**Hand-over note: visit to a university protein core lab**

They run gels for a dozen groups and want a semi-dry blot transfer cell. That is a bench unit in which a wet stack of paper, membrane, gel and paper lies between two flat electrodes, and a current drives the proteins out of the gel onto the membrane. Their tank units use litres of buffer per run. Two distributors asked for the same thing, so plan on 2,000 a year at a build cost of at most €400.

What they need:

- **Stack.** Their paper is cut to 240 × 160 mm, and the whole of it must lie on flat electrode. Stacks are 2.5 to 10 mm thick, with no setting by the user. Press them evenly, with 30 to 70 N in total.
- **Supply.** Theirs gives up to 25 V DC and 2 A, through 4 mm sockets 19.05 mm apart. The cell brings its own leads.
- **Safety.** A 12 mm test finger must not reach an electrode while it is live. Opening the cell must cut both poles first.
- **Handling.** Gloved hands, no tools. Closing takes at most 80 N, releasing or opening at most 25 N per hand.
- **Shelf.** Closed, at most 410 × 270 × 100 mm without the leads. At most 3.5 kg, because it is carried to the cold room.
- **Surroundings.** 4 °C in the cold room, up to 45 °C when the cell has warmed. The buffer is water with salts and 20% methanol, up to 200 ml of it. Some gas and vapour come off. The cell is rinsed with water and wiped with 70% ethanol, never autoclaved. Liquid must stay away from the wiring.
- **Duty.** Six runs a day for five years, about 7,500 openings and closings.

Processes and suppliers are open.

---

## What the stack asks for

The thickness varies by 7.5 mm, yet the force must stay between 30 and 70 N. Over 240 × 160 mm, 70 N is only 1.8 kPa, so evenness matters more than strength. The worst cases are a 10 mm stack for the closing force and a 2.5 mm stack for the pressure.

| Question | Option | At the brief's limits | Verdict |
|---|---|---|---|
| How to press | Loose weight | 30 to 70 N is 3 to 7 kg; the cell may weigh 3.5 kg | out |
| | Hinged lid | Parallel at one thickness only; 7.5 mm over a 187 mm plate is a 2.3° wedge | out |
| | Sprung floor under a latched top | Stays parallel, sets itself | chosen |
| Where the guides stand | Along the long sides | About 298 mm deep, over 270 mm | out |
| | At the two ends | 247.5 mm deep | chosen |
| Anode | Stainless steel | Dissolves as an anode | out |
| | Platinum foil, 0.025 mm | 21 g, over €600 at €30 a gram | out |
| | Titanium with 2 µm of platinum | 4 g | chosen |
| How to cut both poles | Switches | Two of them, in vapour | out |
| | Bridges carried by the cover | No cover, no circuit | chosen |

## A floor that gives way

The anode lies on a platform that slides on four posts, 264 × 127 mm apart. A spring round each post lifts the platform against the post's collar. The stack is therefore laid on a firm table.

Each spring has 3 active coils of 1.2 mm wire, 20 mm across outside. That gives 70,000 × 1.2⁴ / (8 × 18.8³ × 3) = 0.91 N/mm. It is 30 mm long free and 19 mm fitted, so it starts at 10 N.

Latched, the cathode stands 1.6 mm above the raised anode. The platform and anode weigh about 9.7 N, which the springs carry first:

- 2.5 mm stack: 4 × (10 + 0.91 × 0.9) − 9.7 = 34 N
- 10 mm stack: 4 × (10 + 0.91 × 8.4) − 9.7 = 61 N

The platform has 11 mm of travel. Bosses inside the springs stop it while the springs are still 8 mm long; closed solid they would be about 6 mm.

The platform is 12 mm polycarbonate. As a beam on its posts it sags 5 × 61 × 264³ / (384 × 2,350 × 26,500) = 0.23 mm. At 8 mm it would sag 0.8 mm. Aluminium could be thinner, but it would be live under the anode and corrode in the salty buffer.

## Latching without looking

The cathode is a steel plate under a ribbed plastic carrier. Its four holes drop over the pointed posts. The points wedge a sliding bar aside at each end, and the bars spring back under the posts' heads with 2.2 mm of catch. Bosses round the holes support the bars next to the heads, so the bars hardly bend.

Two pads stand 6 mm above the bars' finger grips. The hands press on the pads to close, and pinch the grips toward them to open. Feet on the carrier keep bare plates 0.8 mm apart even when it is pushed right down.

## Two poles through the cover

Each lead ends at a rear socket in the base. A link plate in the cover joins two 4 mm pins, which bridge the rear socket to the front one. There is one such pair per pole. From the front sockets, one wire runs to the anode and one to a spring strip that meets a tab on the cathode. The cathode has a tab at two opposite corners, so it fits either way round.

The pins reach 18 mm below the socket mouths. If the cover is lifted level, its rim is 9 mm above the deck when they leave, which is less than the 12 mm finger. Lifted at one end first, it leaves a pole connected, which change 2 below must mend.

Four sprung pins may hold with up to 45 N, and the whole cell weighs only 31 N, so the base would come up too. Two thumb blocks therefore rise through windows in the cover. Thumbs push down on them while the fingers lift the end tabs.

## Keeping buffer out of the wiring

The well's floor falls 3 mm to a drain in its middle. Spring seats and post bosses stand above the floor, and the post inserts sit in blind holes. The anode wire passes through a grommet on a raised seat. The anode's front edge is bent down 16 mm, so drips leave it below the terminal behind it.

Alcohol cracks stressed polycarbonate, so the platform has no cut threads. Nylon screws pass through loose holes into nylon nuts. From 20 to 45 °C the plastic outgrows the titanium by 56 × 10⁻⁶ × 25 × 142 = 0.2 mm at each screw, and the screws lean to follow.

## Materials and processes at 2,000 a year

| Piece | Material | Process | What it asks of the shape |
|---|---|---|---|
| Base, cover | PC-ABS | injection moulding | 3 mm walls, 1° draft, cored blocks |
| Cathode carrier | PC-ABS | injection moulding | thin ribs, cored pads |
| Latch bars | acetal | injection moulding | flat, forks open at the edge |
| Platform | PC sheet | routed, drilled | one thickness |
| Bottom plate | ABS sheet | steel-rule die | through cuts only |
| Anode | titanium grade 2 | laser, bend, outside plating | bend radius twice the thickness |
| Cathode plate | stainless 316 | laser, bend, polish, passivate | holes clear of the bends |
| Link plates | stainless 316 | laser, tumble | rounded corners |
| Contact strip | stainless 301, nickel plated | cut, slide-formed | radii of four thicknesses or more |
| Guide posts | acetal | turned | a neck wide enough for the tool |
| Springs | stainless 304 | coiled | never closed solid |
| Tray (not in the model) | polypropylene sheet, 1.5 mm | vacuum forming | 5° draft |

Sockets, spring pins, leads, bushes, grommet, inserts, screws and feet are bought.

## Order of assembly

1. Fit inserts, grommet, sockets and leads to the base; screw in the contact strip from below.
2. Fit the terminal and its wire to the anode, then screw the anode to the platform.
3. Stand the springs in the well, lay the platform on them and hold it down. Screw in the posts with a bar through their cross holes.
4. Solder the anode's wire, led down through the grommet, to its socket. Screw on the bottom plate and stick on the feet.
5. Screw the cathode plate to its carrier. Add the springs and latch bars.
6. Fit the inserts to the cover, lay in the links and screw in the pins over their toothed washers.

## Check against the brief

| Target | Verdict |
|---|---|
| 240 × 160 mm of flat electrode | At risk, met only for paper laid almost exactly in the middle: the plates are 243 mm long, 1.5 mm over at each end, and the screw countersinks stop 84 − 2.9 = 81.1 mm from the middle, 1.1 mm clear of the long edges. Play at the posts takes up to 0.8 mm of either, which leaves 0.7 mm along and 0.3 mm across for laying the paper, too little for gloved hands. With the screws 3 mm further in, the countersinks would reach 1.9 mm into the paper, with heads 0.25 mm proud |
| Stacks of 2.5 to 10 mm | Met: 2 to 11.8 mm |
| 30 to 70 N | Met with springs at their nominal rate: 34 to 61 N. With springs 10% weak, a 2.5 mm stack gets just under 30 N, so the spring loads must be held closer than that |
| Even pressure | To be tested: platform and carrier together bow about 0.4 mm |
| 25 V, 2 A, 4 mm plugs at 19.05 mm | Plugs met, rated 10 A like the sockets; the steel strip and links lose under 0.1 W each at 2 A, but their contacts are to be tested |
| Test finger, both poles cut | Missed when lifted at one end first: the other end's pole stays connected longer. To be tested with the cover lifted level: 9 mm is open at the rim and 10 mm over the thumb blocks when the pins leave |
| Closing at most 80 N | Met at the springs' nominal rate: 61 stack + 6.5 strip + 7 latch friction − 7 weight ≈ 68 N. Springs that press the stack with 70 N make it 77 N, and the friction is an estimate, so it must be measured before the springs' upper load is set |
| Opening at most 25 N per hand | To be tested, and at risk with a 10 mm stack: each latch takes 9 N of spring plus friction on two faces under 30 N, so 21 N at a coefficient of 0.2 but 30 N at 0.35; up to (45 + 4) / 2 = 24.5 N per hand for the cover, with its weight. No tool is needed; grips and thumb windows are to be tried in gloves |
| 410 × 270 × 100 mm | Met: 370 × 247.5 × 88 mm, or about 405 × 265 × 90 mm in its tray |
| 3.5 kg | Met: 3.13 kg, or about 3.3 kg with its tray |
| 4 to 45 °C, buffer and ethanol | To be tested, above all the plastics |
| Liquid away from the wiring | To be tested with 200 ml |
| Gas and vapour | To be tested: six slots in the cover, about 10 × 2 mm each, let them out. 2 A makes about 22 ml of hydrogen and oxygen a minute and the warm buffer gives off methanol, so the hydrogen and methanol vapour left under the cover must be measured |
| 7,500 closings | To be tested: the contact strip sees about 460 MPa, roughly half the yield of hard strip. The cover's spring plugs and their sockets mate as often, so their makers must confirm that life |
| €400 | Not costed, and to be added up from quotes for 2,000 a year before release; served by the thin platinum coat, the plain steel cathode and the moulded housing |

These are its weak spots:

- The drain ends 3.5 mm above the bench, so the cell must stand in the tray that is packed with it. The tray is 400 × 260 mm inside and 10 mm high, and 200 ml stands 1.9 mm deep in it, below the spout. In 1.5 mm polypropylene it adds about 0.2 kg, and cell and tray together still fit the shelf.
- The plate screws bear on a ring only 0.55 mm wide and must be tightened lightly.
- Latches and posts are both acetal, a pair with more friction than acetal on steel.
- The lead plugs have bare pins.

The model that follows lacks these changes, and they hold up its release:

1. Buy leads with fixed sleeves round the pins, which bare would also fit European mains outlets; ask the lab if its supply takes them.
2. Bridge each pole diagonally across the cover in insulated copper and swap the leads; raising either end then cuts both. One pin at the raised end stays live through its bridge, so work out a guard for it, and how the wires are held clear of the cathode.
3. Add a catch between cover and base at each end: carried by its end tabs, the cell hangs on the pins alone. It must let go before the pull, which has only 0.5 N to spare.
4. Try latch bars of PTFE-filled acetal, wet and dry: with strong springs, 70 N on the stack and 10 N at the latch, friction must stay under (25 − 10) / 70 = 0.21.
5. Give gloved hands room to lay the paper: make the housing and plates 6 mm deeper and 4 mm longer, with the plate screws 3 mm and the posts 2 mm further out. That leaves 4.1 − 0.8 = 3.3 mm across and 3.5 − 0.8 = 2.7 mm along; 374 × 253.5 mm still fits the shelf, at about 3.25 kg, or 3.4 kg with its tray. What changes 1 to 3 add must stay within the last 0.1 kg.

design.py (build123d, millimetres) builds the pieces and their assembly, and ends with product, the parts list, where each made piece names the folder of its shop programs. Its other words: bodies: what moves as one, the first standing still; joins: how the copies of a body hold; joints: a tree, each at 0 in the pose drawn; after: joints that move first; loose: taken away before the rest moves; flexible: thin and springy; stops: copies that meet at the end of a range; followers: pushed along until they touch; springs: their two ends; cables: drawn only; order: each copy with the way it comes from, and how far; show: about six seconds of the product at work; bends: pressed aside as the other moves; limbs: a latch, tab or flap that bends as part of its piece; yearly: how many are made in a year; spec: the ratings, loads, sizes and flows of such a product; turn: leaves its place by turning. Part 1 of 2:

FILE: design.py
"""A wet stack is laid on the sprung anode, the cathode is pressed down until its latches snap under the heads of the
four posts, and the cover's pins close both poles of the circuit."""
from math import cos, radians, sin, tan

from build123d import *


# Housing. The large pieces are drawn at their heights above the bench, with the cell closed.
WALL, DRAFT = 3, 1
HALF_L, HALF_W, BAY, BAY_X = 175, 118, 5, 127.5  # the middle bay stands out from the two ends
FOOT_Z, LEDGE_Z, DECK_Z = 5, 47, 58
RIM_IN, RIM_T = 4.8, 1.9
WELL_X, WELL_Y = 147.5, 95
FLOOR_Z, FALL, DRAIN_D, SPOUT_D, SPOUT_Z, DECK_Y = 14, 3, 8, 12, 3.5, 110.2
THUMB_X, THUMB_W, THUMB_Y, THUMB_Z, DISH_R = 153, 16.4, 18.3, 79.5, 60
RECESS_Y, RECESS_Z = 33, 32
SOCKET_X, SOCKET_Y, SOCKET_Z, BOSS_D, BOSS_Z, MOUTH_D, NICK_W, NICK_ANGLE = 160.5, 35, 67, 15, 70, 7.9, 1.2, 15
SOCKET_HEAD_D, SOCKET_D, SOCKET_FLAT, SOCKET_PITCH, SOCKET_THREAD_L, NUT_T, NUT_WASHER_T = 7.5, 6, 2.5, 0.75, 8, 3, 0.7
LEAD_X, LEAD_Z, LEAD_D, BUSH_D = 147, 24, 4, 11
BOTTOM_T, BOTTOM_IN, BOTTOM_R = 2, 1.4, 2
BOTTOM_SCREWS = [(x, y) for x in (-112, 0, 112) for y in (-68, 68)]
FEET = [(x, y) for x in (-146, 146) for y in (-90, 90)]
GROMMET, GROMMET_Z, GROMMET_D, GROMMET_GRIP = (110, -SOCKET_Y), 16, 6, 2
PILOT_D, M3_CLEAR, M3_INSERT_D, M3_NUT_T, M8_INSERT_D, M8_INSERT_L = 2.3, 3.4, 4, 2.4, 9.6, 12.7
SCREW_BOSS_D, INSERT_BOSS_D, STOP_D, SEAT_D, SEAT_Z = 7, 8.4, 16.6, 22, 14.5

# Sprung anode
PLATFORM_X, PLATFORM_Z, PLATFORM_R = 146, 45.5, 4
PLATFORM_T, TRAVEL, GUIDE_D, NOTCH_W, NOTCH_Y = 12, 11, 10.8, 32, -78
PLATE_X, PLATE_Y, PLATE_T, PLATE_R = 121.5, 93.5, 1, 2
PLATE_SCREWS = [(x, y) for x in (-114.5, 114.5) for y in (-84, 84)]  # clear of the paper's long edges
SCREW_HEAD_D, HEAD_CONE_D = 5.5, 6.3  # ISO 2009 M3 head, and its cone carried on to the top face
SINK_D, PLATE_HOLE_D = 5.8, 4.4  # a shallow countersink leaves the thin plates a land, and the heads a wide seat
LOOSE_D, LOOSE_MOUTH_D = 3.8, 5.2  # the nylon screws lean in these holes as plate and plastic warm
FLANGE_H, FLANGE_R, TERMINAL_X, TERMINAL_DROP, SPACER_L = 16, 2, 85, 8, 4
POST_X, POST_Y, POST_D, TIP_D, NECK_D = 132, 63.5, 12.7, 2, 7.5
COLLAR_Z, NECK_Z, HEAD_Z, POINT_Z, TIP_Z, POST_EDGE = 52, 56, 61.3, 69, 77, 0.4
SHANK_D, THREAD_D, THREAD_PITCH, THREAD_L, RELIEF_D, RELIEF_L, RELIEF_R, TOMMY_D, TOMMY_Z = 10, 8, 1.25, 12, 6.4, 2.5, 0.8, 3, 41.5
SPRING_D, SPRING_WIRE, SPRING_COILS, SPRING_FREE = 20, 1.2, 3, 30
STRIP_Y, STRIP_W, STRIP_T, STRIP_BEND_X, STRIP_R, STRIP_ANGLE, STRIP_BED_X = 103.5, 8, 0.6, -115, 30, 57, -80.5
STRIP_END_X, STRIP_SCREW_X, STRIP_RISE, RAMP_ANGLE, SILL_Z = -164, -159, 4, 35, 49.5
CROWN_ANGLE, STRIP_BEND_R, STRIP_LIP, STRIP_TIP_R = 80, 2.5, 2, 1.5
LUG_T, LUG_L, LUG_OFFSET, BARREL_L, FLAG_X, WIRE_D = 0.8, 12, 1.8, 6, 7.7, 2.4

# Cathode, with a sliding latch at each end. Latched, it stands 1.6 over the raised anode: stacks of 2 to 11.8 are clamped.
CATHODE_Z, CARRIER_X, BED_Z, RIB_Z, RIB_T, RIB_Y = 47.3, 143, 58, 74, 2.2, 21
GRIP_X, PAD_W, PAD_Z, LATCH_GRIP_X, LATCH_GRIP_Z = 111, 24, 78, 136.5, 72
CONTACT_X, CONTACT_W, CONTACT_Y, CONTACT_RISE, UPRIGHT_Y, BEND_R = -88, 42, 109, 11, 95, 1
LATCH_X, LATCH_Y, LATCH_T, LATCH_TRAVEL, CATCH, TONGUE_X, LATCH_SET_IN = (115.5, 142), 76, 2.5, 3.5, 2.2, 50, 7
EAR_X, RIM_W, STUD_PILOT_L, WIDE_WASHER_T = 55, 2.4, 9.4, 0.8
STUD_X, STUD_Y, STUD_D, TROUGH_Y, PLAY = 130, 42, 6.4, 3.3, 0.3
LATCH_SPRING_D, LATCH_SPRING_WIRE, LATCH_SPRING_L, LATCH_SPRING_COILS, LATCH_SPRING_FREE = 6, 0.7, 16, 11, 21.5

# Cover
COVER_Z, EAVE_Z, END_Z, TOP_Z, ROOF_ANGLE = 49, 61, 84, 88, 42
WINDOW_X, WINDOW_Y, WINDOW_BEVEL = 152.5, 19.5, 2.5
TAB_X, TAB_ROOT_Y, TAB_TIP_Y = 185, 37, 31
POCKET_X, POCKET_Y, POCKET_WALL, LINK_Z, LINK_T, LINK_GAP, LINK_R = 140, 43.5, 1.8, 71.5, 1, 0.6, 0.8
REST_X, REST_Y = 164, 109.5
VENT_YS, VENT_X, VENT_W, VENT_L = (-79, 0, 79), 125.5, 2.5, 11
PIN_D, PIN_L, PLUG_PITCH = 4, 19, 19.05  # standard 4 mm plugs and sockets
PIN_CORE_D, PIN_WAIST_D = 3.3, 2.6
WASHER_T, SOCKET_L, PLUG_L, BOOT_L, YOKE_T, YOKE_L = 0.5, 28, 72, 16, 13, 27

UNDER_Z = PLATFORM_Z - PLATFORM_T
STOP_Z = UNDER_Z - TRAVEL
ANODE_Z = PLATFORM_Z + PLATE_T
HEAD_RISE = (HEAD_CONE_D - SINK_D) / 2
CARRIER_Z = CATHODE_Z + PLATE_T
PLATE_BOSS_Z = CARRIER_Z + PLATFORM_T  # both plates take the same screws
EDGE_Y = PLATE_T + FLANGE_R - PLATE_Y  # the platform's front edge, behind the flange's bend
STRIP_Z = LEDGE_Z - STRIP_T
STRIP_ROOT_Z = STRIP_Z + STRIP_RISE
BOTTOM_Z = FOOT_Z + BOTTOM_T
SOCKET_HEAD_L = SOCKET_Z - DECK_Z
NUT_Z = DECK_Z - WALL - NUT_WASHER_T
STUD_Z = BED_Z + LATCH_T + PLAY
POSTS = [(x, y) for x in (-POST_X, POST_X) for y in (-POST_Y, POST_Y)]
SOCKETS = [(x, y) for x in (-SOCKET_X, SOCKET_X) for y in (-SOCKET_Y, SOCKET_Y)]
STUDS = [(x, y) for x in (-STUD_X, STUD_X) for y in (-STUD_Y, STUD_Y)]
ENDS = [Rot(0, 0, 180), Rot(0, 0, 0)]  # left, right
UP = (Align.CENTER, Align.CENTER, Align.MIN)
DOWN = (Align.CENTER, Align.CENTER, Align.MAX)


def lean(height):
    """How far a drafted wall leans over that height."""
    return height * tan(radians(DRAFT))


def oblong(x0, x1, y0, y1):
    return [(x0, y0), (x1, y0), (x1, y1), (x0, y1)]


def plan(inset, half_l=None):
    """The housing's outline from above, set in from the shoulder's edge."""
    x, y, step = half_l or HALF_L - inset, HALF_W - inset, BAY_X - inset * tan(radians(22.5))
    right = [(step - BAY, -y - BAY), (step, -y), (x, -y), (x, y), (step, y), (step - BAY, y + BAY)]
    return right + [(-u, -v) for u, v in right]


def prism(outline, z0, z1, draft=DRAFT, corner=0, end=0):
    """An outline at z0, extruded up or down to z1 and narrowing on its way; its corners and far edges may be rounded."""
    with BuildPart() as p:
        with BuildSketch() as s:
            Polygon(*outline, align=None)
            if corner:
                fillet(s.vertices(), corner)
        extrude(amount=abs(z1 - z0), taper=draft)
        if end:
            fillet(p.edges().group_by(Axis.Z)[-1], end)
    return Pos(0, 0, z0) * (p.part if z1 > z0 else p.part.mirror(Plane.XY))


def peg(d, z0, z1, draft=DRAFT):
    """A round boss or core pin, d across at z0 and narrowing toward z1."""
    way, h = Plane((0, 0, z0), z_dir=(0, 0, z1 - z0)), abs(z1 - z0)
    return Solid.make_cone(d / 2, d / 2 - h * tan(radians(draft)), h, way) if draft else Solid.make_cylinder(d / 2, h, way)


def lofted(*sections):
    """A ruled solid through (plane, outline) sections."""
    with BuildPart() as p:
        for plane, outline in sections:
            with BuildSketch(plane):
                Polygon(*outline, align=None)
        loft(ruled=True)
    return p.part


def turned(*profile):
    """A solid of revolution through (diameter, z) points."""
    with BuildPart() as p:
        with BuildSketch(Plane.XZ):
            Polygon(*[(d / 2, z) for d, z in profile], align=None)
        revolve(axis=Axis.Z)
    return p.part


def thumb_block(inset):
    """The dished block that a thumb presses on to lift the cover; with an inset, its core."""
    x0, x1, y = THUMB_X + inset, THUMB_X + THUMB_W - inset, THUMB_Y - inset
    with BuildPart() as p:
        add(lofted((Plane.XY.offset(DECK_Z - inset), oblong(x0, x1, -y, y)), (Plane.XY.offset(END_Z), oblong(x0 + 1.8, x1 - 0.4, 1.3 - y, y - 1.3))))
        with Locations((SOCKET_X, 0, THUMB_Z + DISH_R)):
            Cylinder(DISH_R + inset, 40, rotation=(0, 90, 0), mode=Mode.SUBTRACT)
        fillet([e for e in p.edges() if e.center().Z > DECK_Z + 1], 0.8)
    return p.part


def funnel(z):
    """The fall of the well's floor toward the drain in its middle."""
    x, y, r = WELL_X - 2.5, WELL_Y - 2.5, DRAIN_D / 4
    return lofted((Plane.XY.offset(z - FALL), oblong(-r, r, -r, r)), (Plane.XY.offset(z), oblong(-x, x, -y, y)))


def socket_boss():
    """The right-hand boss, with three nicks in its top and a groove down its inner side."""
    with BuildPart() as p:
        add(peg(BOSS_D, DECK_Z, BOSS_Z))
        fillet(p.edges().sort_by(Axis.Z)[-1], 0.8)
        add(peg(MOUTH_D, BOSS_Z, DECK_Z, 0.5), mode=Mode.SUBTRACT)
        chamfer(p.edges().group_by(Axis.Z)[-1].sort_by(SortBy.RADIUS)[0], 0.5)
        with PolarLocations(0, 3, NICK_ANGLE):
            add(prism(oblong(0, BOSS_D, -NICK_W / 2, NICK_W / 2), BOSS_Z, BOSS_Z - 0.4), mode=Mode.SUBTRACT)
        add(prism(oblong(-BOSS_D, 1 - BOSS_D / 2, -NICK_W / 2 - 0.1, NICK_W / 2 + 0.1), BOSS_Z, DECK_Z, 0.5), mode=Mode.SUBTRACT)
    return p.part


def base_outside():
    """The base as seen from above, before it is cored out."""
    with BuildPart() as p:
        add(prism(plan(-lean(LEDGE_Z - FOOT_Z)), FOOT_Z, LEDGE_Z))
        fillet([e for e in p.edges() if e.center().Z > FOOT_Z + 1], 1)
        add(prism(plan(RIM_IN), LEDGE_Z, DECK_Z, corner=1))
        tray = RIM_IN + RIM_T
        add(lofted((Plane.XY.offset(LEDGE_Z), plan(tray + 0.6, WELL_X)), (Plane.XY.offset(DECK_Z), plan(tray, WELL_X + 1))), mode=Mode.SUBTRACT)
        fillet(p.edges().group_by(Axis.Z)[-1], 0.5)
        add(prism(oblong(-WELL_X, WELL_X, -WELL_Y, WELL_Y), LEDGE_Z, FLOOR_Z, end=1.5), mode=Mode.SUBTRACT)
        add(funnel(FLOOR_Z), mode=Mode.SUBTRACT)
        add(peg(SPOUT_D, FOOT_Z, SPOUT_Z))  # the drain ends below the bottom plate
        with Locations(*ENDS):
            add(thumb_block(0))
            add(prism(oblong(HALF_L - RIM_IN, TAB_X, -RECESS_Y, RECESS_Y), LEDGE_Z, RECESS_Z), mode=Mode.SUBTRACT)  # finger recess
        for x, y in SOCKETS:
            add(Pos(x, y) * (socket_boss() if x > 0 else socket_boss().mirror(Plane.YZ)))
        # the contact strip's bed, which keeps it in line, and its window, whose sill keeps drips out
        add(prism(oblong(0.5 - WELL_X, STRIP_BED_X, STRIP_Y - STRIP_W / 2 - 0.2, STRIP_Y + STRIP_W / 2 + 0.2), LEDGE_Z, STRIP_Z), mode=Mode.SUBTRACT)
        add(prism(oblong(-WELL_X - 4.5, -WELL_X + 2, STRIP_Y - 4.7, STRIP_Y + 5.5), DECK_Z, SILL_Z), mode=Mode.SUBTRACT)
        with Locations(*POSTS):  # raised spring seat and lower stop
            add(peg(SEAT_D, FLOOR_Z - FALL, SEAT_Z))
            add(peg(STOP_D, SEAT_Z, STOP_Z))
            add(peg(M8_INSERT_D, STOP_Z, STOP_Z - M8_INSERT_L - 1, 0), mode=Mode.SUBTRACT)
        with Locations(*BOTTOM_SCREWS):
            add(peg(SCREW_BOSS_D, FLOOR_Z - FALL, FLOOR_Z + 4))
        with Locations(GROMMET):  # lifts the anode wire's grommet off the floor
            add(peg(GROMMET_D + 10, FLOOR_Z - FALL, GROMMET_Z))
    return p.part


def base_inside():
    """The room under the base."""
    under_ledge, under_deck, under_floor = LEDGE_Z - WALL, DECK_Z - WALL, FLOOR_Z - WALL
    x, y, deck_x = WELL_X + WALL, WELL_Y + WALL, HALF_L - RIM_IN - WALL
    with BuildPart() as p:
        add(prism(plan(WALL - lean(LEDGE_Z - FOOT_Z)), FOOT_Z, under_ledge, end=0.8))
        add(prism(plan(BOTTOM_IN - 0.4), FOOT_Z, BOTTOM_Z))  # rebate for the bottom plate
        add(prism(oblong(-x, x, -y, y), under_ledge, BOTTOM_Z, corner=2), mode=Mode.SUBTRACT)
        add(prism(oblong(WALL - x, x - WALL, WALL - y, y - WALL), BOTTOM_Z, under_floor, end=0.8))
        add(prism(oblong(WELL_X - 5, x + 5, -SOCKET_Y - 4, -SOCKET_Y + 4), BOTTOM_Z, under_floor))  # way for the anode wire
        add(funnel(under_floor), mode=Mode.SUBTRACT)
        add(peg(SPOUT_D + 2 * lean(under_floor - FOOT_Z), under_floor, FOOT_Z), mode=Mode.SUBTRACT)
        add(peg(DRAIN_D, SPOUT_Z, FLOOR_Z))
        with Locations(*ENDS):
            add(prism(oblong(x, deck_x, -DECK_Y, DECK_Y), under_ledge, under_deck))
            add(thumb_block(WALL))
            add(prism(oblong(deck_x, TAB_X, -RECESS_Y - WALL, RECESS_Y + WALL), under_ledge, RECESS_Z - WALL), mode=Mode.SUBTRACT)
        with Locations(*SOCKETS):  # a flat keeps the socket from turning
            add(peg(SOCKET_D + 0.2, under_deck, DECK_Z, 0).split(Plane.YZ.offset(SOCKET_FLAT + 0.1), Keep.BOTTOM))
        with Locations(*POSTS):
            add(peg(STOP_D - 1, under_floor, BOTTOM_Z), mode=Mode.SUBTRACT)
        with Locations(*BOTTOM_SCREWS):
            add(peg(SCREW_BOSS_D, under_floor, BOTTOM_Z), mode=Mode.SUBTRACT)
            add(peg(PILOT_D, BOTTOM_Z, BOTTOM_Z + 8.5, 0))
        with Locations(GROMMET):
            add(peg(GROMMET_D + 5, BOTTOM_Z, GROMMET_Z - GROMMET_GRIP))
            add(peg(GROMMET_D, BOTTOM_Z, GROMMET_Z, 0))
        with Locations((STRIP_SCREW_X, STRIP_Y)):
            add(peg(INSERT_BOSS_D, under_deck, STRIP_ROOT_Z + STRIP_T), mode=Mode.SUBTRACT)
            add(peg(M3_INSERT_D, STRIP_ROOT_Z, under_deck + 1, 0))
    return p.part


def rear_wall(x):
    """The place of a lead's bush on the rear wall, z pointing out."""
    return Location((x, HALF_W + lean(LEDGE_Z - LEAD_Z), LEAD_Z), (DRAFT - 90, 0, 0))


def make_base(drilled=True):
    with BuildPart() as p:
        add(base_outside())
        add(base_inside(), mode=Mode.SUBTRACT)
        if drilled:
            with Locations(rear_wall(-LEAD_X), rear_wall(LEAD_X)):
                Hole(BUSH_D / 2, WALL + 1)
    return p.part


def make_bottom_plate():
    with BuildPart() as p:
        add(prism(plan(BOTTOM_IN), 0, BOTTOM_T, 0, corner=BOTTOM_R))
        with Locations(*BOTTOM_SCREWS):
            Hole(M3_CLEAR / 2)
        Hole(SPOUT_D / 2 + 0.5)
    return p.part


def platform_outline():
    """The front edge is set back for the anode's flange, and notched for the terminal behind it."""
    right = [(PLATE_X + 1, EDGE_Y), (PLATE_X + 5, -PLATE_Y), (PLATFORM_X, -PLATE_Y), (PLATFORM_X, PLATE_Y)]
    x0, x1 = TERMINAL_X - NOTCH_W / 2, TERMINAL_X + NOTCH_W / 2
    return right + [(-x, y) for x, y in reversed(right)] + [(x0, EDGE_Y), (x0, NOTCH_Y), (x1, NOTCH_Y), (x1, EDGE_Y)]


def make_platform():
    with BuildPart() as p:
        add(prism(platform_outline(), 0, -PLATFORM_T, 0, corner=PLATFORM_R))
        with Locations(*POSTS):
            Hole(GUIDE_D / 2)
        with Locations(*PLATE_SCREWS):
            CounterSinkHole(LOOSE_D / 2, LOOSE_MOUTH_D / 2, counter_sink_angle=90)
    return p.part


def make_anode():
    """Its flange goes down over the platform's front edge, and sheds drips below the terminal on its inner side."""
    t, y = PLATE_T, PLATE_Y
    with BuildPart() as p:
        with BuildSketch(Plane.YZ) as s:
            Polygon((y, 0), (-y, 0), (-y, -FLANGE_H), (t - y, -FLANGE_H), (t - y, -t), (y, -t), align=None)
            fillet(s.vertices().sort_by_distance((-y, 0))[0], FLANGE_R + t)
            fillet(s.vertices().sort_by_distance((t - y, -t))[0], FLANGE_R)
        extrude(amount=PLATE_X, both=True)
        fillet(p.edges().filter_by(Axis.Z).group_by(Axis.Y)[-1], PLATE_R)
        with Locations(*PLATE_SCREWS, Location((TERMINAL_X, -y, -TERMINAL_DROP), (90, 0, 0))):
            CounterSinkHole(PLATE_HOLE_D / 2, SINK_D / 2, 2 * t, 90)
    return p.part


def post_section():
    """Half the post's section, as radius and height above its shoulder: point, head, neck, collar, shank, thread."""
    r, e = POST_D / 2, POST_EDGE
    shown = [(0, TIP_Z), (TIP_D / 2, TIP_Z), (r, POINT_Z), (r, HEAD_Z + e), (r - e, HEAD_Z), (NECK_D / 2, HEAD_Z), (NECK_D / 2, NECK_Z),
             (r, COLLAR_Z), (r, PLATFORM_Z + e), (r - e, PLATFORM_Z), (SHANK_D / 2, PLATFORM_Z), (SHANK_D / 2, STOP_Z)]
    thread = [(THREAD_D / 2, 0), (THREAD_D / 2, RELIEF_R - THREAD_L), (RELIEF_D / 2, -THREAD_L), (0, -THREAD_L)]
    with BuildSketch() as s:
        Polygon(*[(x, z - STOP_Z) for x, z in shown], *thread, align=None)
        for x, z, radius in ((TIP_D / 2, TIP_Z, 1.5), (r, POINT_Z, 4), (r, COLLAR_Z, 4)):
            fillet(s.vertices().sort_by_distance((x, z - STOP_Z))[0], radius)
        with Locations((RELIEF_D / 2, 0)):
            RectangleRounded(SHANK_D, RELIEF_L, RELIEF_R, align=(Align.MIN, Align.MAX), mode=Mode.SUBTRACT)
    return s.sketch


def make_guide_post():
    """With the platform held down, a bar through the cross hole tightens it."""
    with BuildPart() as p:
        with BuildSketch(Plane.XZ):
            add(post_section())
        revolve(axis=Axis.Z)
        with Locations((0, 0, TOMMY_Z - STOP_Z)):
            Cylinder(TOMMY_D / 2, POST_D, rotation=(90, 0, 0), mode=Mode.SUBTRACT)
    return p.part


def tube(d, wall, length):
    with BuildPart() as p:
        Cylinder(d / 2, length, align=UP)
        Hole(d / 2 - wall)
    return p.part


def make_platform_spring():
    return tube(SPRING_D, SPRING_WIRE, UNDER_Z - SEAT_Z)


def make_latch_spring():
    return tube(LATCH_SPRING_D, LATCH_SPRING_WIRE, LATCH_SPRING_L)


def strip_form():
    """From the screwed end, each flat's length with the angle and inner radius of the bend after it: down off the sill, along the bed, curl, crown."""
    a, span = radians(RAMP_ANGLE), 2 * STRIP_BEND_R + STRIP_T
    ramp = (STRIP_RISE - span * (1 - cos(a))) / sin(a)
    flat = STRIP_BEND_X + WELL_X - span * sin(a) - ramp * cos(a)
    return [(-WELL_X - STRIP_END_X, -RAMP_ANGLE, STRIP_BEND_R), (ramp, RAMP_ANGLE, STRIP_BEND_R), (flat, STRIP_ANGLE, STRIP_R), (1, -CROWN_ANGLE, STRIP_BEND_R)]


def make_contact_strip():
    """The curl starts at the origin. It stands free in the open cell; the latched cathode's tab presses its crown down 3.8 mm, with 6.5 N."""
    at, way = Vector(STRIP_END_X - STRIP_BEND_X, STRIP_RISE + STRIP_T / 2), Vector(1, 0)
    with BuildPart() as p:
        with BuildSketch(Plane.XZ):
            with BuildLine():
                for length, angle, radius in strip_form():
                    bend = JernArc(Line(at, at + way * length) @ 1, way, radius + STRIP_T / 2, angle)
                    at, way = bend @ 1, bend % 1
                Line(at, at + way * STRIP_LIP)
            trace(line_width=STRIP_T)
        extrude(amount=STRIP_W / 2, both=True)
        fillet(p.faces().sort_by(Axis.X)[-1].edges().sort_by(SortBy.LENGTH)[:2], STRIP_TIP_R)
        with Locations((STRIP_SCREW_X - STRIP_BEND_X, 0)):
            Hole(M3_CLEAR / 2)
    return p.part


def make_cathode_plate():
    """A raised contact tab at two opposite corners lets the cathode go on either way round."""
    t, y, z = PLATE_T, UPRIGHT_Y, CONTACT_RISE
    with BuildPart() as tab:
        with BuildSketch(Plane.YZ.offset(CONTACT_X)) as s:
            Polygon((PLATE_Y, 0), (y + t, 0), (y + t, z), (CONTACT_Y, z), (CONTACT_Y, z + t), (y, z + t), (y, t), (PLATE_Y, t), align=None)
            for corner, radius in (((y + t, 0), BEND_R + t), ((y, z + t), BEND_R + t), ((y, t), BEND_R), ((y + t, z), BEND_R)):
                fillet(s.vertices().sort_by_distance(corner)[0], radius)
        extrude(amount=CONTACT_W / 2, both=True)
        fillet(tab.edges().filter_by(Axis.Z).group_by(Axis.Y)[-1], PLATE_R)
    with BuildPart() as p:
        add(prism(oblong(-PLATE_X, PLATE_X, -PLATE_Y, PLATE_Y), 0, t, 0, corner=PLATE_R))
        with Locations(*ENDS):
            add(tab.part)
        with Locations(*[Location(at, (180, 0, 0)) for at in PLATE_SCREWS]):
            CounterSinkHole(PLATE_HOLE_D / 2, SINK_D / 2, counter_sink_angle=90)
    return p.part


def carrier_hollows():
    """What is cored from the plate's side: the two pads, and the loose holes for the plate's screws."""
    y = PAD_W / 2 - RIM_W
    with BuildPart() as p:
        with Locations(*ENDS):
            add(prism(oblong(GRIP_X - PAD_W + RIM_W, GRIP_X - RIM_W, -y, y), CARRIER_Z, PAD_Z - RIM_W, 0.5, corner=1.5, end=0.8))
        with Locations(*PLATE_SCREWS):
            add(turned((0, CARRIER_Z), (LOOSE_MOUTH_D, CARRIER_Z), (LOOSE_D, PLATE_BOSS_Z), (0, PLATE_BOSS_Z)))
    return p.part


def make_cathode_carrier():
    """A ribbed tray. Its two pads stand above the latches' grips: the hands press on them to close it, and pinch against them to open it."""
    top, t = CARRIER_Z + WALL, RIB_T / 2
    rib_ys = (-POST_Y, -RIB_Y, RIB_Y, POST_Y)
    with BuildPart() as p:
        add(prism(oblong(-CARRIER_X, CARRIER_X, -PLATE_Y, PLATE_Y), CARRIER_Z, BED_Z, corner=6))
        add(prism(oblong(RIM_W - CARRIER_X, CARRIER_X - RIM_W, RIM_W - PLATE_Y, PLATE_Y - RIM_W), BED_Z, top, corner=6 - RIM_W, end=1), mode=Mode.SUBTRACT)
        for y in rib_ys:
            add(prism(oblong(t - GRIP_X, GRIP_X - t, y - t, y + t), top, RIB_Z, 0.5))
        add(prism(oblong(-t, t, -LATCH_Y, LATCH_Y), top, RIB_Z, 0.5))
        with Locations(*ENDS):
            add(prism(oblong(GRIP_X - PAD_W, GRIP_X, -PAD_W / 2, PAD_W / 2), top, PAD_Z, 0.5, corner=3, end=1.5))
            for y0, y1 in ((-LATCH_Y, -RIB_Y), (RIB_Y, LATCH_Y)):  # cross wall, open for the latch's tongue
                add(prism(oblong(GRIP_X - RIB_T, GRIP_X, y0, y1), top, PAD_Z, 0.5))
            for x in (TONGUE_X + 5, GRIP_X - t):  # the tongue's bed
                add(prism(oblong(x - t, x + t, -RIB_Y - 0.5, RIB_Y + 0.5), top, BED_Z, 0.5))
            for y in (*rib_ys, -TROUGH_Y - t, TROUGH_Y + t):  # the latch's bed, and the trough for its spring
                add(prism(oblong(GRIP_X - t, CARRIER_X - t, y - t, y + t), top, BED_Z, 0.5))
            # an ear with a foot that stands on the ledge, so that bare plates never touch
            add(prism(oblong(-EAR_X - WALL, EAR_X + WALL, PLATE_Y - 2, STRIP_Y + 3), CARRIER_Z, top, corner=1))
            add(prism(oblong(-EAR_X, EAR_X, STRIP_Y - t, STRIP_Y + t), CARRIER_Z, LEDGE_Z))
        with Locations(*POSTS):  # each bore reaches the post's head before it leaves the collar
            add(peg(POST_D + 5, top, BED_Z))
            add(peg(POST_D + 0.8, BED_Z, CARRIER_Z, 0.5), mode=Mode.SUBTRACT)
        with Locations(*STUDS):
            add(peg(STUD_D + 0.1, top, STUD_Z, 0.5))
            add(peg(PILOT_D, STUD_Z, STUD_Z - STUD_PILOT_L, 0), mode=Mode.SUBTRACT)
        with Locations(*PLATE_SCREWS):
            add(peg(SCREW_BOSS_D + 1, top, PLATE_BOSS_Z))
        add(carrier_hollows(), mode=Mode.SUBTRACT)
    return p.part


def make_latch():
    """A bar whose two forks catch under the heads of the posts; pinched inward, it lets go. A tongue between the carrier's ribs keeps it square."""
    fork_w, slot_w, seat_x = POST_D + 1.8, STUD_D + 0.8, GRIP_X + LATCH_SPRING_L
    tongue_y, window_x = RIB_Y - (RIB_T + PLAY) / 2, GRIP_X - PAD_W - LATCH_SET_IN - 1
    half = [(LATCH_X[1], LATCH_Y), (LATCH_X[0], LATCH_Y), (LATCH_X[0], tongue_y), (TONGUE_X, tongue_y)]
    with BuildPart() as p:
        with BuildSketch() as s:
            Polygon(*half, *[(x, -y) for x, y in reversed(half)], align=None)
            Polygon(*oblong(window_x, LATCH_X[0], -PAD_W / 2 - 1, PAD_W / 2 + 1), align=None, mode=Mode.SUBTRACT)  # round the pad
            fillet(s.vertices(), 1.5)
            with Locations(*[(POST_X - POST_D / 2 + CATCH + 1.5 * fork_w, y) for y in (-POST_Y, POST_Y)]):
                SlotOverall(3 * fork_w, fork_w, mode=Mode.SUBTRACT)
            with Locations(*[(STUD_X + LATCH_TRAVEL / 2, y) for y in (-STUD_Y, STUD_Y)]):
                SlotOverall(STUD_D + LATCH_TRAVEL, slot_w, mode=Mode.SUBTRACT)
        extrude(amount=LATCH_T)
        add(prism(oblong(LATCH_GRIP_X - 3, LATCH_GRIP_X, -20, 20), LATCH_T, LATCH_GRIP_Z - BED_Z, corner=1.2, end=0.6))  # finger grip
        add(prism(oblong(seat_x, seat_x + 2.5, PLAY - TROUGH_Y, TROUGH_Y - PLAY), 0, CARRIER_Z + WALL + PLAY - BED_Z, 0.5))  # spring seat
        with Locations(*[(0, side * (TROUGH_Y + RIB_T + PLAY / 2 + 1)) for side in (-1, 1)]):  # runners astride the trough
            add(prism(oblong(LATCH_X[0] + 1, LATCH_X[1] - 3, -1, 1), 0, -LATCH_T, 0.5))
    return p.part


def roof(inset):
    """The cover's body, with its raised middle; with an inset, the room inside it."""
    def section(half_w, top):
        y, top, eave = half_w - inset, top - inset, EAVE_Z - inset * tan(radians(45 - ROOF_ANGLE / 2))
        side = [(y, COVER_Z), (y - lean(eave - COVER_Z), eave), (y - lean(eave - COVER_Z) - (top - eave) / tan(radians(ROOF_ANGLE)), top)]
        return side + [(-u, v) for u, v in reversed(side)]

    end, middle, step = section(HALF_W, END_Z), section(HALF_W + BAY, TOP_Z), BAY_X - inset * tan(radians(22.5))
    rows = [(-TAB_X, end), (-step, end), (BAY - step, middle), (step - BAY, middle), (step, end), (TAB_X, end)]
    with BuildPart() as p:
        add(lofted(*[(Plane.YZ.offset(x), outline) for x, outline in rows]))
        add(prism(oblong(inset - HALF_L, HALF_L - inset, -HALF_L, HALF_L), COVER_Z, TOP_Z + 1), mode=Mode.INTERSECT)
        fillet([e for e in p.edges() if e.center().Z > COVER_Z + 1], 1)
    return p.part


def cover_outside():
    side = [(HALF_L + 1, WINDOW_Y + 1 + WINDOW_BEVEL), (HALF_L - WINDOW_BEVEL, WINDOW_Y), (WINDOW_X, WINDOW_Y)]
    with BuildPart() as p:
        add(roof(0))
        with Locations(*ENDS):
            add(prism([(HALF_L - 1, -TAB_ROOT_Y), (TAB_X, -TAB_TIP_Y), (TAB_X, TAB_TIP_Y), (HALF_L - 1, TAB_ROOT_Y)], COVER_Z, COVER_Z + WALL, corner=1))
            add(prism(side + [(x, -y) for x, y in reversed(side)], END_Z, LINK_Z, 0.5), mode=Mode.SUBTRACT)  # thumb window, bevelled in the end wall
    return p.part


def cover_inside():
    ceiling, pip_ys = END_Z - WALL, (WINDOW_Y + POCKET_WALL, POCKET_Y - POCKET_WALL)
    with BuildPart() as p:
        add(roof(WALL))
        with Locations(*ENDS):
            # U-shaped pocket for the link, round the thumb window
            add(prism(oblong(POCKET_X, TAB_X, -POCKET_Y, POCKET_Y), ceiling, LINK_Z, 0.5, corner=2), mode=Mode.SUBTRACT)
            add(prism(link_outline(-LINK_GAP), LINK_Z, ceiling, 0.5))
            for y in (-SOCKET_Y, SOCKET_Y):
                add(Pos(SOCKET_X, y) * peg(INSERT_BOSS_D, ceiling, LINK_Z + LINK_T), mode=Mode.SUBTRACT)
                add(Pos(SOCKET_X, y) * peg(M3_INSERT_D, LINK_Z, ceiling, 0))
            for x, y in ((POCKET_X + POCKET_WALL, 0), *[(SOCKET_X, side * v) for side in (-1, 1) for v in pip_ys]):  # pips that centre the link
                add(Pos(x, y) * peg(2 * LINK_GAP, ceiling, LINK_Z, 0.5), mode=Mode.SUBTRACT)
            for y0, y1 in ((-HALF_W, -REST_Y), (REST_Y, HALF_W)):  # ribs that land on the deck
                add(prism(oblong(REST_X - 1, REST_X + 1, y0, y1), DECK_Z + 10, DECK_Z, 0.5), mode=Mode.SUBTRACT)
        with Locations(*[end * Pos(0, y) for end in ENDS for y in VENT_YS]):
            inner, outer = BAY_X - BAY - 1.5, VENT_X + VENT_W
            add(prism([(inner, -VENT_L), (outer, -VENT_L / 2), (outer, VENT_L / 2), (inner, VENT_L)], ceiling - 1, END_Z - 0.5, 2))
            add(prism(oblong(VENT_X, outer - 0.3, 0.3 - VENT_L / 2, VENT_L / 2 - 0.3), ceiling, TOP_Z))
    return p.part


def make_cover():
    with BuildPart() as p:
        add(cover_outside())
        add(cover_inside(), mode=Mode.SUBTRACT)
    return p.part


def link_outline(inset=0):
    edge = POCKET_WALL + LINK_GAP + inset
    x0, x1, x2, y0, y2 = POCKET_X + edge, HALF_L - 2.2 - edge, WINDOW_X - edge, POCKET_Y - edge, WINDOW_Y + edge
    return [(x0, -y0), (x1, -y0), (x1, -y2), (x2, -y2), (x2, y2), (x1, y2), (x1, y0), (x0, y0)]


def make_link_plate():
    with BuildPart() as p:
        add(prism(link_outline(), 0, LINK_T, 0, corner=LINK_R))
        with Locations((SOCKET_X, -SOCKET_Y), (SOCKET_X, SOCKET_Y)):
            Hole(M3_CLEAR / 2)
    return p.part


# Bought parts
def slotted_screw(length):
    with BuildPart() as p:
        add(turned((0, 0), (SCREW_HEAD_D, 0), (SCREW_HEAD_D, (SCREW_HEAD_D - HEAD_CONE_D) / 2), (3, (3 - HEAD_CONE_D) / 2), (3, -length), (0, -length)))
        Box(HEAD_CONE_D, 0.8, 0.7, align=DOWN, mode=Mode.SUBTRACT)
    return p.part


def pan_screw(d, length):
    with BuildPart() as p:
        add(turned((0, 2.4), (3.4, 2.4), (5.5, 1.3), (5.5, 0), (d, 0), (d, 0.6 - length), (d - 1, -length), (0, -length)))
        with Locations((0, 0, 2.4)):
            Box(3, 0.7, 1.4, align=DOWN, mode=Mode.SUBTRACT)
            Box(0.7, 3, 1.4, align=DOWN, mode=Mode.SUBTRACT)
    return p.part


def make_socket():
    """4 mm panel socket: insulating head with a funnel mouth, threaded barrel with a flat, and solder tag."""
    head, thread = -SOCKET_HEAD_L, -SOCKET_HEAD_L - SOCKET_THREAD_L
    with BuildPart() as p:
        add(turned((0, 0), (SOCKET_HEAD_D, 0), (SOCKET_HEAD_D, head), (SOCKET_D, head), (SOCKET_D, thread), (5, thread), (5, -22), (0, -22)))
        add(prism(oblong(SOCKET_FLAT, SOCKET_D, -SOCKET_D, SOCKET_D), head, thread, 0), mode=Mode.SUBTRACT)
        with Locations((0, 0, -22)):
            Box(3, 0.8, SOCKET_L - 22, align=DOWN)
        CounterSinkHole(PIN_D / 2, SOCKET_HEAD_D / 2 - 0.2, PIN_L + 2, 75)
    return p.part


def hex_nut(flats, bore, t):
    with BuildPart() as p:
        with BuildSketch():
            RegularPolygon(flats / 2, 6, major_radius=False)
            Circle(bore / 2, mode=Mode.SUBTRACT)
        extrude(amount=t)
    return p.part


def make_cover_pin():
    """4 mm plug with a hexagon, an M3 stud and a ball nose. Only the spring on its waist touches the socket, so it may stand 0.35 off centre."""
    nose = PIN_CORE_D / 2 - 3 - PIN_L
    with BuildPart() as p:
        add(turned((0, 7), (3, 7), (3, 0), (PIN_CORE_D, 0), (PIN_CORE_D, -7), (PIN_WAIST_D, -7), (PIN_WAIST_D, -19), (PIN_CORE_D, -19), (PIN_CORE_D, nose), (0, nose)))
        with Locations((0, 0, nose)):
            Sphere(PIN_CORE_D / 2)
        with BuildSketch():
            RegularPolygon(5.5 / 2, 6, major_radius=False)
        extrude(amount=-3)
    return p.part


def make_pin_spring():
    """The plug's slit barrel, 0.3 over the socket's bore."""
    waist, core = PIN_WAIST_D, PIN_CORE_D
    with BuildPart() as p:
        add(turned((waist, -7), (core, -7), (PIN_D + 0.3, -13), (core, -19), (waist, -19), (waist, -18), (PIN_D - 0.1, -13), (waist, -8)))
        with Locations((0, 0, -13)), PolarLocations(PIN_D / 2, 4):
            Box(1.5, 0.6, 9, mode=Mode.SUBTRACT)
    return p.part


def toothed_washer(bore, outer, t):
    with BuildPart() as p:
        with BuildSketch():
            Circle(outer / 2 - 0.6)
            with PolarLocations(outer / 2 - 0.65, 8):
                Rectangle(1.2, outer / 6)
            Circle(bore / 2, mode=Mode.SUBTRACT)
        extrude(amount=t)
    return p.part


def ring_lug(flag=False):
    """The barrel lies below the ring: along x, or across it on a flag lug."""
    with BuildPart() as p:
        with BuildSketch():
            Circle(3.3)
            Rectangle(FLAG_X, 3, align=(Align.MIN, Align.CENTER))
            Circle(1.85, mode=Mode.SUBTRACT)
        extrude(amount=-LUG_T)
        with Locations(Location((FLAG_X, 0, -LUG_OFFSET), (90, 0, 0)) if flag else Location((LUG_L - BARREL_L / 2, 0, -LUG_OFFSET), (0, 90, 0))):
            Cylinder(1.7, BARREL_L)
    return p.part


def make_bush():
    """Strain relief bush, closed on its lead."""
    return turned((LEAD_D, 4), (13, 4), (14, 3), (14, 0), (BUSH_D, 0), (BUSH_D, -WALL - 0.1), (BUSH_D + 0.8, -WALL - 0.1), (BUSH_D - 1, -8), (LEAD_D, -8))


def insert(bore, outer, length):
    """Heat-set insert, at the size of its hole."""
    return turned((bore, 0), (outer, 0), (outer, -length), (bore, -length))


def make_grommet():
    """Closed on its wire."""
    rim, g = GROMMET_D + 3, GROMMET_GRIP
    return turned((WIRE_D, 1.5), (rim, 1.5), (rim, 0), (GROMMET_D, 0), (GROMMET_D, -g), (rim, -g), (rim, -g - 1.5), (WIRE_D, -g - 1.5))


def make_plug_body():
    boot = [(d - groove, z + rise) for d, z in ((9, 0), (8.3, -4), (7.6, -8), (6.9, -12)) for groove, rise in ((0, 0), (0.3, -2.8), (1.8, -2.8), (1.8, -4))]
    return turned((0, PLUG_L), (7, PLUG_L), (9, PLUG_L - 3), *boot, (0, -BOOT_L))


def make_plug_pin():
    return turned((0, 0), (PIN_D, 0), (PIN_D, PIN_L - 1.5), (2.5, PIN_L), (0, PIN_L))


def make_plug_yoke():
    with BuildPart() as p:
        with BuildSketch():
            RectangleRounded(PLUG_PITCH + YOKE_T, YOKE_T, 4)
            with GridLocations(PLUG_PITCH, 0, 2, 1):
                Circle(4.5, mode=Mode.SUBTRACT)
        extrude(amount=YOKE_L)
    return p.part

COVER_LIFT, CATHODE_LIFT = 60, 50
COVER_PIVOT, CATHODE_PIVOT = (0, -138, (TOP_Z + COVER_LIFT) / 2), (205, 0, (PAD_Z + CATHODE_LIFT) / 2)
COVER_DOWN = Location((0, 2 * COVER_PIVOT[1], TOP_Z), (180, 0, 0))
CATHODE_DOWN = Location((2 * CATHODE_PIVOT[0], 0, PAD_Z), (0, 180, 0))
STACK_LIFT, STACK = 35, (200, 150, 6.5)  # the user's paper, membrane, gel and paper
STACK_PIVOT = (-185, 0, (ANODE_Z + STACK[2] + STACK_LIFT) / 2)
PLUGS = Location((0, 400, YOKE_T / 2), (-90, 0, 0))
FLIP = Rot(180, 0, 0)
STRIP = Pos(STRIP_BEND_X, STRIP_Y, STRIP_Z)
STRIP_LUG = Location((STRIP_SCREW_X, STRIP_Y, STRIP_ROOT_Z), (0, 0, -90))
# The terminal screw and its nut clamp flange, spacer and lug, metal on metal; the spacer keeps the lug clear of the wet flange
TERMINAL = Location((TERMINAL_X, -PLATE_Y, ANODE_Z - TERMINAL_DROP), (90, 0, 180))
ANODE_LUG = TERMINAL * Pos(0, 0, -PLATE_T - SPACER_L)
LUG_NUT = ANODE_LUG * Pos(0, 0, -LUG_T - WASHER_T)
CURL_ROOT = (STRIP_R * sin(radians(15)), 0, STRIP_R * (1 - cos(radians(15))) + STRIP_T / 2)
SPRING_Z = CARRIER_Z + WALL + LATCH_SPRING_D / 2

if __name__ == "__main__":
    post, spring, plate_screw, socket = make_guide_post(), make_platform_spring(), slotted_screw(16), make_socket()
    nut, m3_nut = hex_nut(8, SOCKET_D, NUT_T), hex_nut(5.5, 3, M3_NUT_T)
    latch, latch_spring, link, pin, star = make_latch(), make_latch_spring(), make_link_plate(), make_cover_pin(), toothed_washer(3.2, 6, WASHER_T)
    bush, plug, plug_pin, tapping_screw = make_bush(), make_plug_body(), make_plug_pin(), pan_screw(2.9, 9.5)
    pin_spring, washer, nut_washer = make_pin_spring(), tube(9, 2.9, WIDE_WASHER_T), toothed_washer(6.4, 11, NUT_WASHER_T)
    m8_insert, m3_insert = insert(THREAD_D, M8_INSERT_D, M8_INSERT_L), insert(3, M3_INSERT_D, 6)
    foot = turned((0, 0), (16, 0), (13.4, -FOOT_Z), (0, -FOOT_Z))
    assembly = Compound(children=[
        Location() * make_base(),  # Base-1
        Pos(0, 0, FOOT_Z) * make_bottom_plate(),  # Bottom plate-1
        *[Pos(x, y, FOOT_Z) * FLIP * tapping_screw for x, y in BOTTOM_SCREWS],  # Bottom screw
        *[Pos(x, y, FOOT_Z) * foot for x, y in FEET],  # Foot
        *[Pos(x, y, STOP_Z) * m8_insert for x, y in POSTS],  # Post insert
        *[Pos(x, y, STOP_Z) * post for x, y in POSTS],  # Guide post
        *[Pos(x, y, SEAT_Z) * spring for x, y in POSTS],  # Platform spring
        *[Pos(x, y, SOCKET_Z) * socket for x, y in SOCKETS[:2]],  # Black socket
        *[Pos(x, y, SOCKET_Z) * socket for x, y in SOCKETS[2:]],  # Red socket
        *[Pos(x, y, NUT_Z) * nut_washer for x, y in SOCKETS],  # Socket washer
        *[Pos(x, y, NUT_Z - NUT_T) * nut for x, y in SOCKETS],  # Socket nut
        *[rear_wall(x) * bush for x in (-LEAD_X, LEAD_X)],  # Strain relief
        Pos(*GROMMET, GROMMET_Z) * make_grommet(),  # Grommet-1
        STRIP * make_contact_strip(),  # Contact strip-1
        STRIP_LUG * Pos(0, 0, STRIP_T) * FLIP * insert(3, M3_INSERT_D, 4),  # Strip insert-1
        STRIP_LUG * ring_lug(),  # Ring lug-1
        ANODE_LUG * ring_lug(flag=True),  # Flag lug-1
        *[place * star for place in (STRIP_LUG * Pos(0, 0, -LUG_T - WASHER_T), LUG_NUT)],  # Lug washer
        STRIP_LUG * Pos(0, 0, -LUG_T - WASHER_T) * FLIP * pan_screw(3, 6),  # Strip screw-1
        TERMINAL * Pos(0, 0, HEAD_RISE) * slotted_screw(10),  # Terminal screw-1
        ANODE_LUG * tube(7, 1.35, SPACER_L),  # Terminal spacer-1
        LUG_NUT * Pos(0, 0, -M3_NUT_T) * m3_nut,  # Terminal nut-1
        Pos(0, 0, PLATFORM_Z) * make_platform(),  # Platform-1
        Pos(0, 0, ANODE_Z) * make_anode(),  # Anode-1
        *[Location((x, y, ANODE_Z + HEAD_RISE), (0, 0, -45)) * plate_screw for x, y in PLATE_SCREWS],  # Anode screw
        *[Pos(x, y, UNDER_Z - M3_NUT_T) * m3_nut for x, y in PLATE_SCREWS],  # Anode nut
        CATHODE_DOWN * make_cathode_carrier(),  # Cathode carrier-1
        CATHODE_DOWN * Pos(0, 0, CATHODE_Z) * make_cathode_plate(),  # Cathode plate-1
        *[CATHODE_DOWN * Pos(x, y, CATHODE_Z - HEAD_RISE) * FLIP * plate_screw for x, y in PLATE_SCREWS],  # Cathode screw
        *[CATHODE_DOWN * Pos(x, y, PLATE_BOSS_Z) * m3_nut for x, y in PLATE_SCREWS],  # Cathode nut
        *[CATHODE_DOWN * end * Pos(0, 0, BED_Z) * latch for end in ENDS],  # Latch
        *[CATHODE_DOWN * end * Location((GRIP_X, 0, SPRING_Z), (0, 90, 0)) * latch_spring for end in ENDS],  # Latch spring
        *[CATHODE_DOWN * Pos(x, y, STUD_Z) * washer for x, y in STUDS],  # Latch washer
        *[CATHODE_DOWN * Pos(x, y, STUD_Z + WIDE_WASHER_T) * tapping_screw for x, y in STUDS],  # Latch screw
        COVER_DOWN * make_cover(),  # Cover-1
        *[COVER_DOWN * Pos(x, y, LINK_Z + LINK_T) * FLIP * m3_insert for x, y in SOCKETS],  # Pin insert
        *[COVER_DOWN * end * Pos(0, 0, LINK_Z) * link for end in ENDS],  # Link plate
        *[COVER_DOWN * Pos(x, y, LINK_Z - WASHER_T) * toothed_washer(3.7, 7, WASHER_T) for x, y in SOCKETS],  # Toothed washer
        *[COVER_DOWN * Pos(x, y, LINK_Z - WASHER_T) * pin for x, y in SOCKETS],  # Cover pin
        *[COVER_DOWN * Pos(x, y, LINK_Z - WASHER_T) * pin_spring for x, y in SOCKETS],  # Pin spring
        Pos(2 * STACK_PIVOT[0], 0) * Box(*STACK, align=UP),  # Blot stack-1
        PLUGS * make_plug_yoke(),  # Plug yoke-1
        PLUGS * Pos(-PLUG_PITCH / 2, 0) * plug,  # Black plug-1
        PLUGS * Pos(PLUG_PITCH / 2, 0) * plug,  # Red plug-1
        *[PLUGS * Pos(x, 0, PLUG_L) * plug_pin for x in (-PLUG_PITCH / 2, PLUG_PITCH / 2)],  # Plug pin
    ])


def copies(name, count):
    return [f"{name}-{k + 1}" for k in range(count)]


def point(place, *at):
    return list((place * Pos(*at)).position)


def thread(male, d, pitch, z0, z1):
    return [{"male": male, "d": d, "pitch": pitch, "from": [0, 0, z0], "to": [0, 0, z1]}]


BEIGE, BLACK, RED = "#cbc4b0 plastic", "#121212 plastic", "#c0201c plastic"
NYLON = {"material": "PA6", "finish": "#1c1e20 plastic"}
TITANIUM = {"material": "titanium grade 2", "finish": "titanium"}
NYLON_SCREW = {"bought": "ISO2009 M3x16 slotted countersunk screw, nylon", **NYLON, "threads": thread(True, 3, 0.5, -1.7, -16)}
NYLON_NUT = {"bought": "DIN934 M3 nut, nylon", **NYLON, "threads": thread(False, 3, 0.5, 0, M3_NUT_T)}
SOCKET = {"bought": "4 mm panel socket with insulating head, M6x0.75 with flat, solder tag, 10 A", "material": "brass", "grams": 3,  # its head is nylon
          "threads": thread(True, SOCKET_D, SOCKET_PITCH, -SOCKET_HEAD_L, -SOCKET_HEAD_L - SOCKET_THREAD_L)}
SPRING_PLUG = "4 mm spring plug with M3 stud, 10 A"
LEAD_SET = "twin lead with 4 mm plugs at 19.05 mm, 10 A"
PLUGGED = [list(pair) for pair in zip(copies("Pin spring", 4), copies("Black socket", 2) + copies("Red socket", 2))]
CLAMPING = [*copies("Platform spring", 4), *copies("Latch spring", 2), "contact"]
PRESS = [[0, -7], [35.5, -7], [36, 7], [39, 13], [40.5, -3], [44.3, -3], [44.8, 27], [49.2, 50], [CATHODE_LIFT, 51]]

product = {
    "name": "Semi-dry blot transfer cell",
    "yearly": 2000,
    "pieces": {
        "Base": {"folder": "base", "material": "PC-ABS", "finish": BEIGE},
        "Cover": {"folder": "cover", "material": "PC-ABS", "finish": BEIGE},
        "Bottom plate": {"folder": "bottom_plate", "material": "ABS", "finish": BEIGE},
        "Platform": {"folder": "platform", "material": "PC", "finish": BLACK},
        "Anode": {"folder": "anode", "material": "titanium grade 2", "finish": "#ab9f99 platinum-plated titanium"},  # 2 um, from an outside plater
        "Guide post": {"folder": "guide_post", "material": "acetal (POM)", "finish": "white plastic", "threads": thread(True, THREAD_D, THREAD_PITCH, -RELIEF_L, -THREAD_L)},
        "Platform spring": {"folder": "platform_spring", "material": "stainless steel 304", "finish": "stainless steel"},
        "Contact strip": {"folder": "contact_strip", "material": "stainless spring steel 301", "finish": "nickel", "flexible": True},
        "Cathode carrier": {"folder": "cathode_carrier", "material": "PC-ABS", "finish": BLACK},
        "Cathode plate": {"folder": "cathode_plate", "material": "stainless steel 316", "finish": "stainless steel"},
        "Latch": {"folder": "latch", "material": "acetal (POM)", "finish": "white plastic"},
        "Latch spring": {"folder": "latch_spring", "material": "stainless steel 304", "finish": "stainless steel"},
        "Link plate": {"folder": "link_plate", "material": "stainless steel 316", "finish": "stainless steel"},
        "Bottom screw": {"bought": "TAPPING 2.9x9.5", "finish": "stainless steel"},
        "Latch screw": {"bought": "TAPPING 2.9x9.5", "finish": "stainless steel"},
        "Strip screw": {"bought": "ISO7045 M3x6", "finish": "stainless steel"},
        "Terminal screw": {"bought": "ISO2009 M3x10 slotted countersunk screw, titanium", **TITANIUM, "threads": thread(True, 3, 0.5, -1.7, -10)},
        "Terminal spacer": {"bought": "round spacer 4.3 x 7 x 4, titanium", **TITANIUM},  # its bore clears the screw's cone
        "Terminal nut": {"bought": "ISO4032 M3", "finish": "stainless steel"},
        "Anode screw": NYLON_SCREW,
        "Cathode screw": NYLON_SCREW,
        "Anode nut": NYLON_NUT,
        "Cathode nut": NYLON_NUT,
        "Latch washer": {"bought": "ISO7093 M3 wide washer", "material": "stainless steel 304", "finish": "stainless steel"},
        "Toothed washer": {"bought": "DIN6797 A M3.5 toothed washer", "material": "stainless steel 304", "finish": "stainless steel"},
        "Lug washer": {"bought": "DIN6797 A M3 toothed washer", "material": "stainless steel 304", "finish": "stainless steel"},
        "Post insert": {"bought": "knurled heat-set insert M8x12.7 for a 9.6 hole", "material": "brass", "finish": "brass",
                        "threads": thread(False, THREAD_D, THREAD_PITCH, 0, -M8_INSERT_L)},
        "Strip insert": {"bought": "INSERT M3x4"},
        "Pin insert": {"bought": "INSERT M3x6"},
        "Foot": {"bought": "FOOT 16x5"},
        "Grommet": {"bought": "grommet for a 6 mm hole in a 2 mm panel, bore 2", "material": "rubber EPDM", "finish": "black rubber"},
        "Black socket": {**SOCKET, "finish": BLACK},
        "Red socket": {**SOCKET, "finish": RED},
        "Socket nut": {"bought": "M6x0.75 panel nut, 8 across flats", "material": "brass", "finish": "nickel", "threads": thread(False, SOCKET_D, SOCKET_PITCH, 0, NUT_T)},
        "Socket washer": {"bought": "DIN6797 A M6 toothed washer", "material": "stainless steel 304", "finish": "stainless steel"},
        "Pin spring": {"bought": SPRING_PLUG, "material": "phosphor bronze", "finish": "gold", "flexible": True},
        "Cover pin": {"bought": SPRING_PLUG, "material": "brass", "finish": "gold", "threads": thread(True, 3, 0.5, 0, 7)},
        "Ring lug": {"bought": "crimp ring lug, 3.7 mm eye", "material": "copper", "finish": "tin"},
        "Flag lug": {"bought": "crimp flag ring lug, 3.7 mm eye", "material": "copper", "finish": "tin"},
        "Strain relief": {"bought": "strain relief bush for 4 mm cable", "material": "PA6", "finish": BLACK},
        "Blot stack": {"bought": "wet blotting paper, membrane and gel", "material": "card", "finish": "white", "grams": 200},
        "Plug yoke": {"bought": LEAD_SET, "material": "PVC", "finish": BLACK},
        "Black plug": {"bought": LEAD_SET, "material": "PVC", "finish": BLACK},
        "Red plug": {"bought": LEAD_SET, "material": "PVC", "finish": RED},
        "Plug pin": {"bought": LEAD_SET, "material": "brass", "finish": "nickel"},
    },
    "bodies": {
        "base": ["Base-1"],
        "platform": ["Platform-1", "Anode-1", *copies("Anode screw", 4), *copies("Anode nut", 4),
                     "Terminal screw-1", "Terminal spacer-1", "Flag lug-1", "Lug washer-2", "Terminal nut-1"],
        "cathode": ["Cathode carrier-1", "Cathode plate-1", *copies("Cathode screw", 4), *copies("Cathode nut", 4),
                    *copies("Latch washer", 4), *copies("Latch screw", 4), *copies("Latch spring", 2)],
        "stack": ["Blot stack-1"],
        "left latch": ["Latch-1"],
        "right latch": ["Latch-2"],
        "cover": ["Cover-1", *copies("Pin insert", 4), *copies("Link plate", 2), *copies("Toothed washer", 4), *copies("Cover pin", 4), *copies("Pin spring", 4)],
    },
    "joins": [
        # The inserts are knurled and melted in, not pressed cold
        *[[part, "Base-1", "press"] for part in (*copies("Post insert", 4), "Strip insert-1")],
        *[[part, "Cover-1", "press"] for part in copies("Pin insert", 4)],
        *[[bush, "Base-1", "snap"] for bush in (*copies("Strain relief", 2), "Grommet-1")],
        *[[foot, "Bottom plate-1", "glue"] for foot in copies("Foot", 4)],
    ],
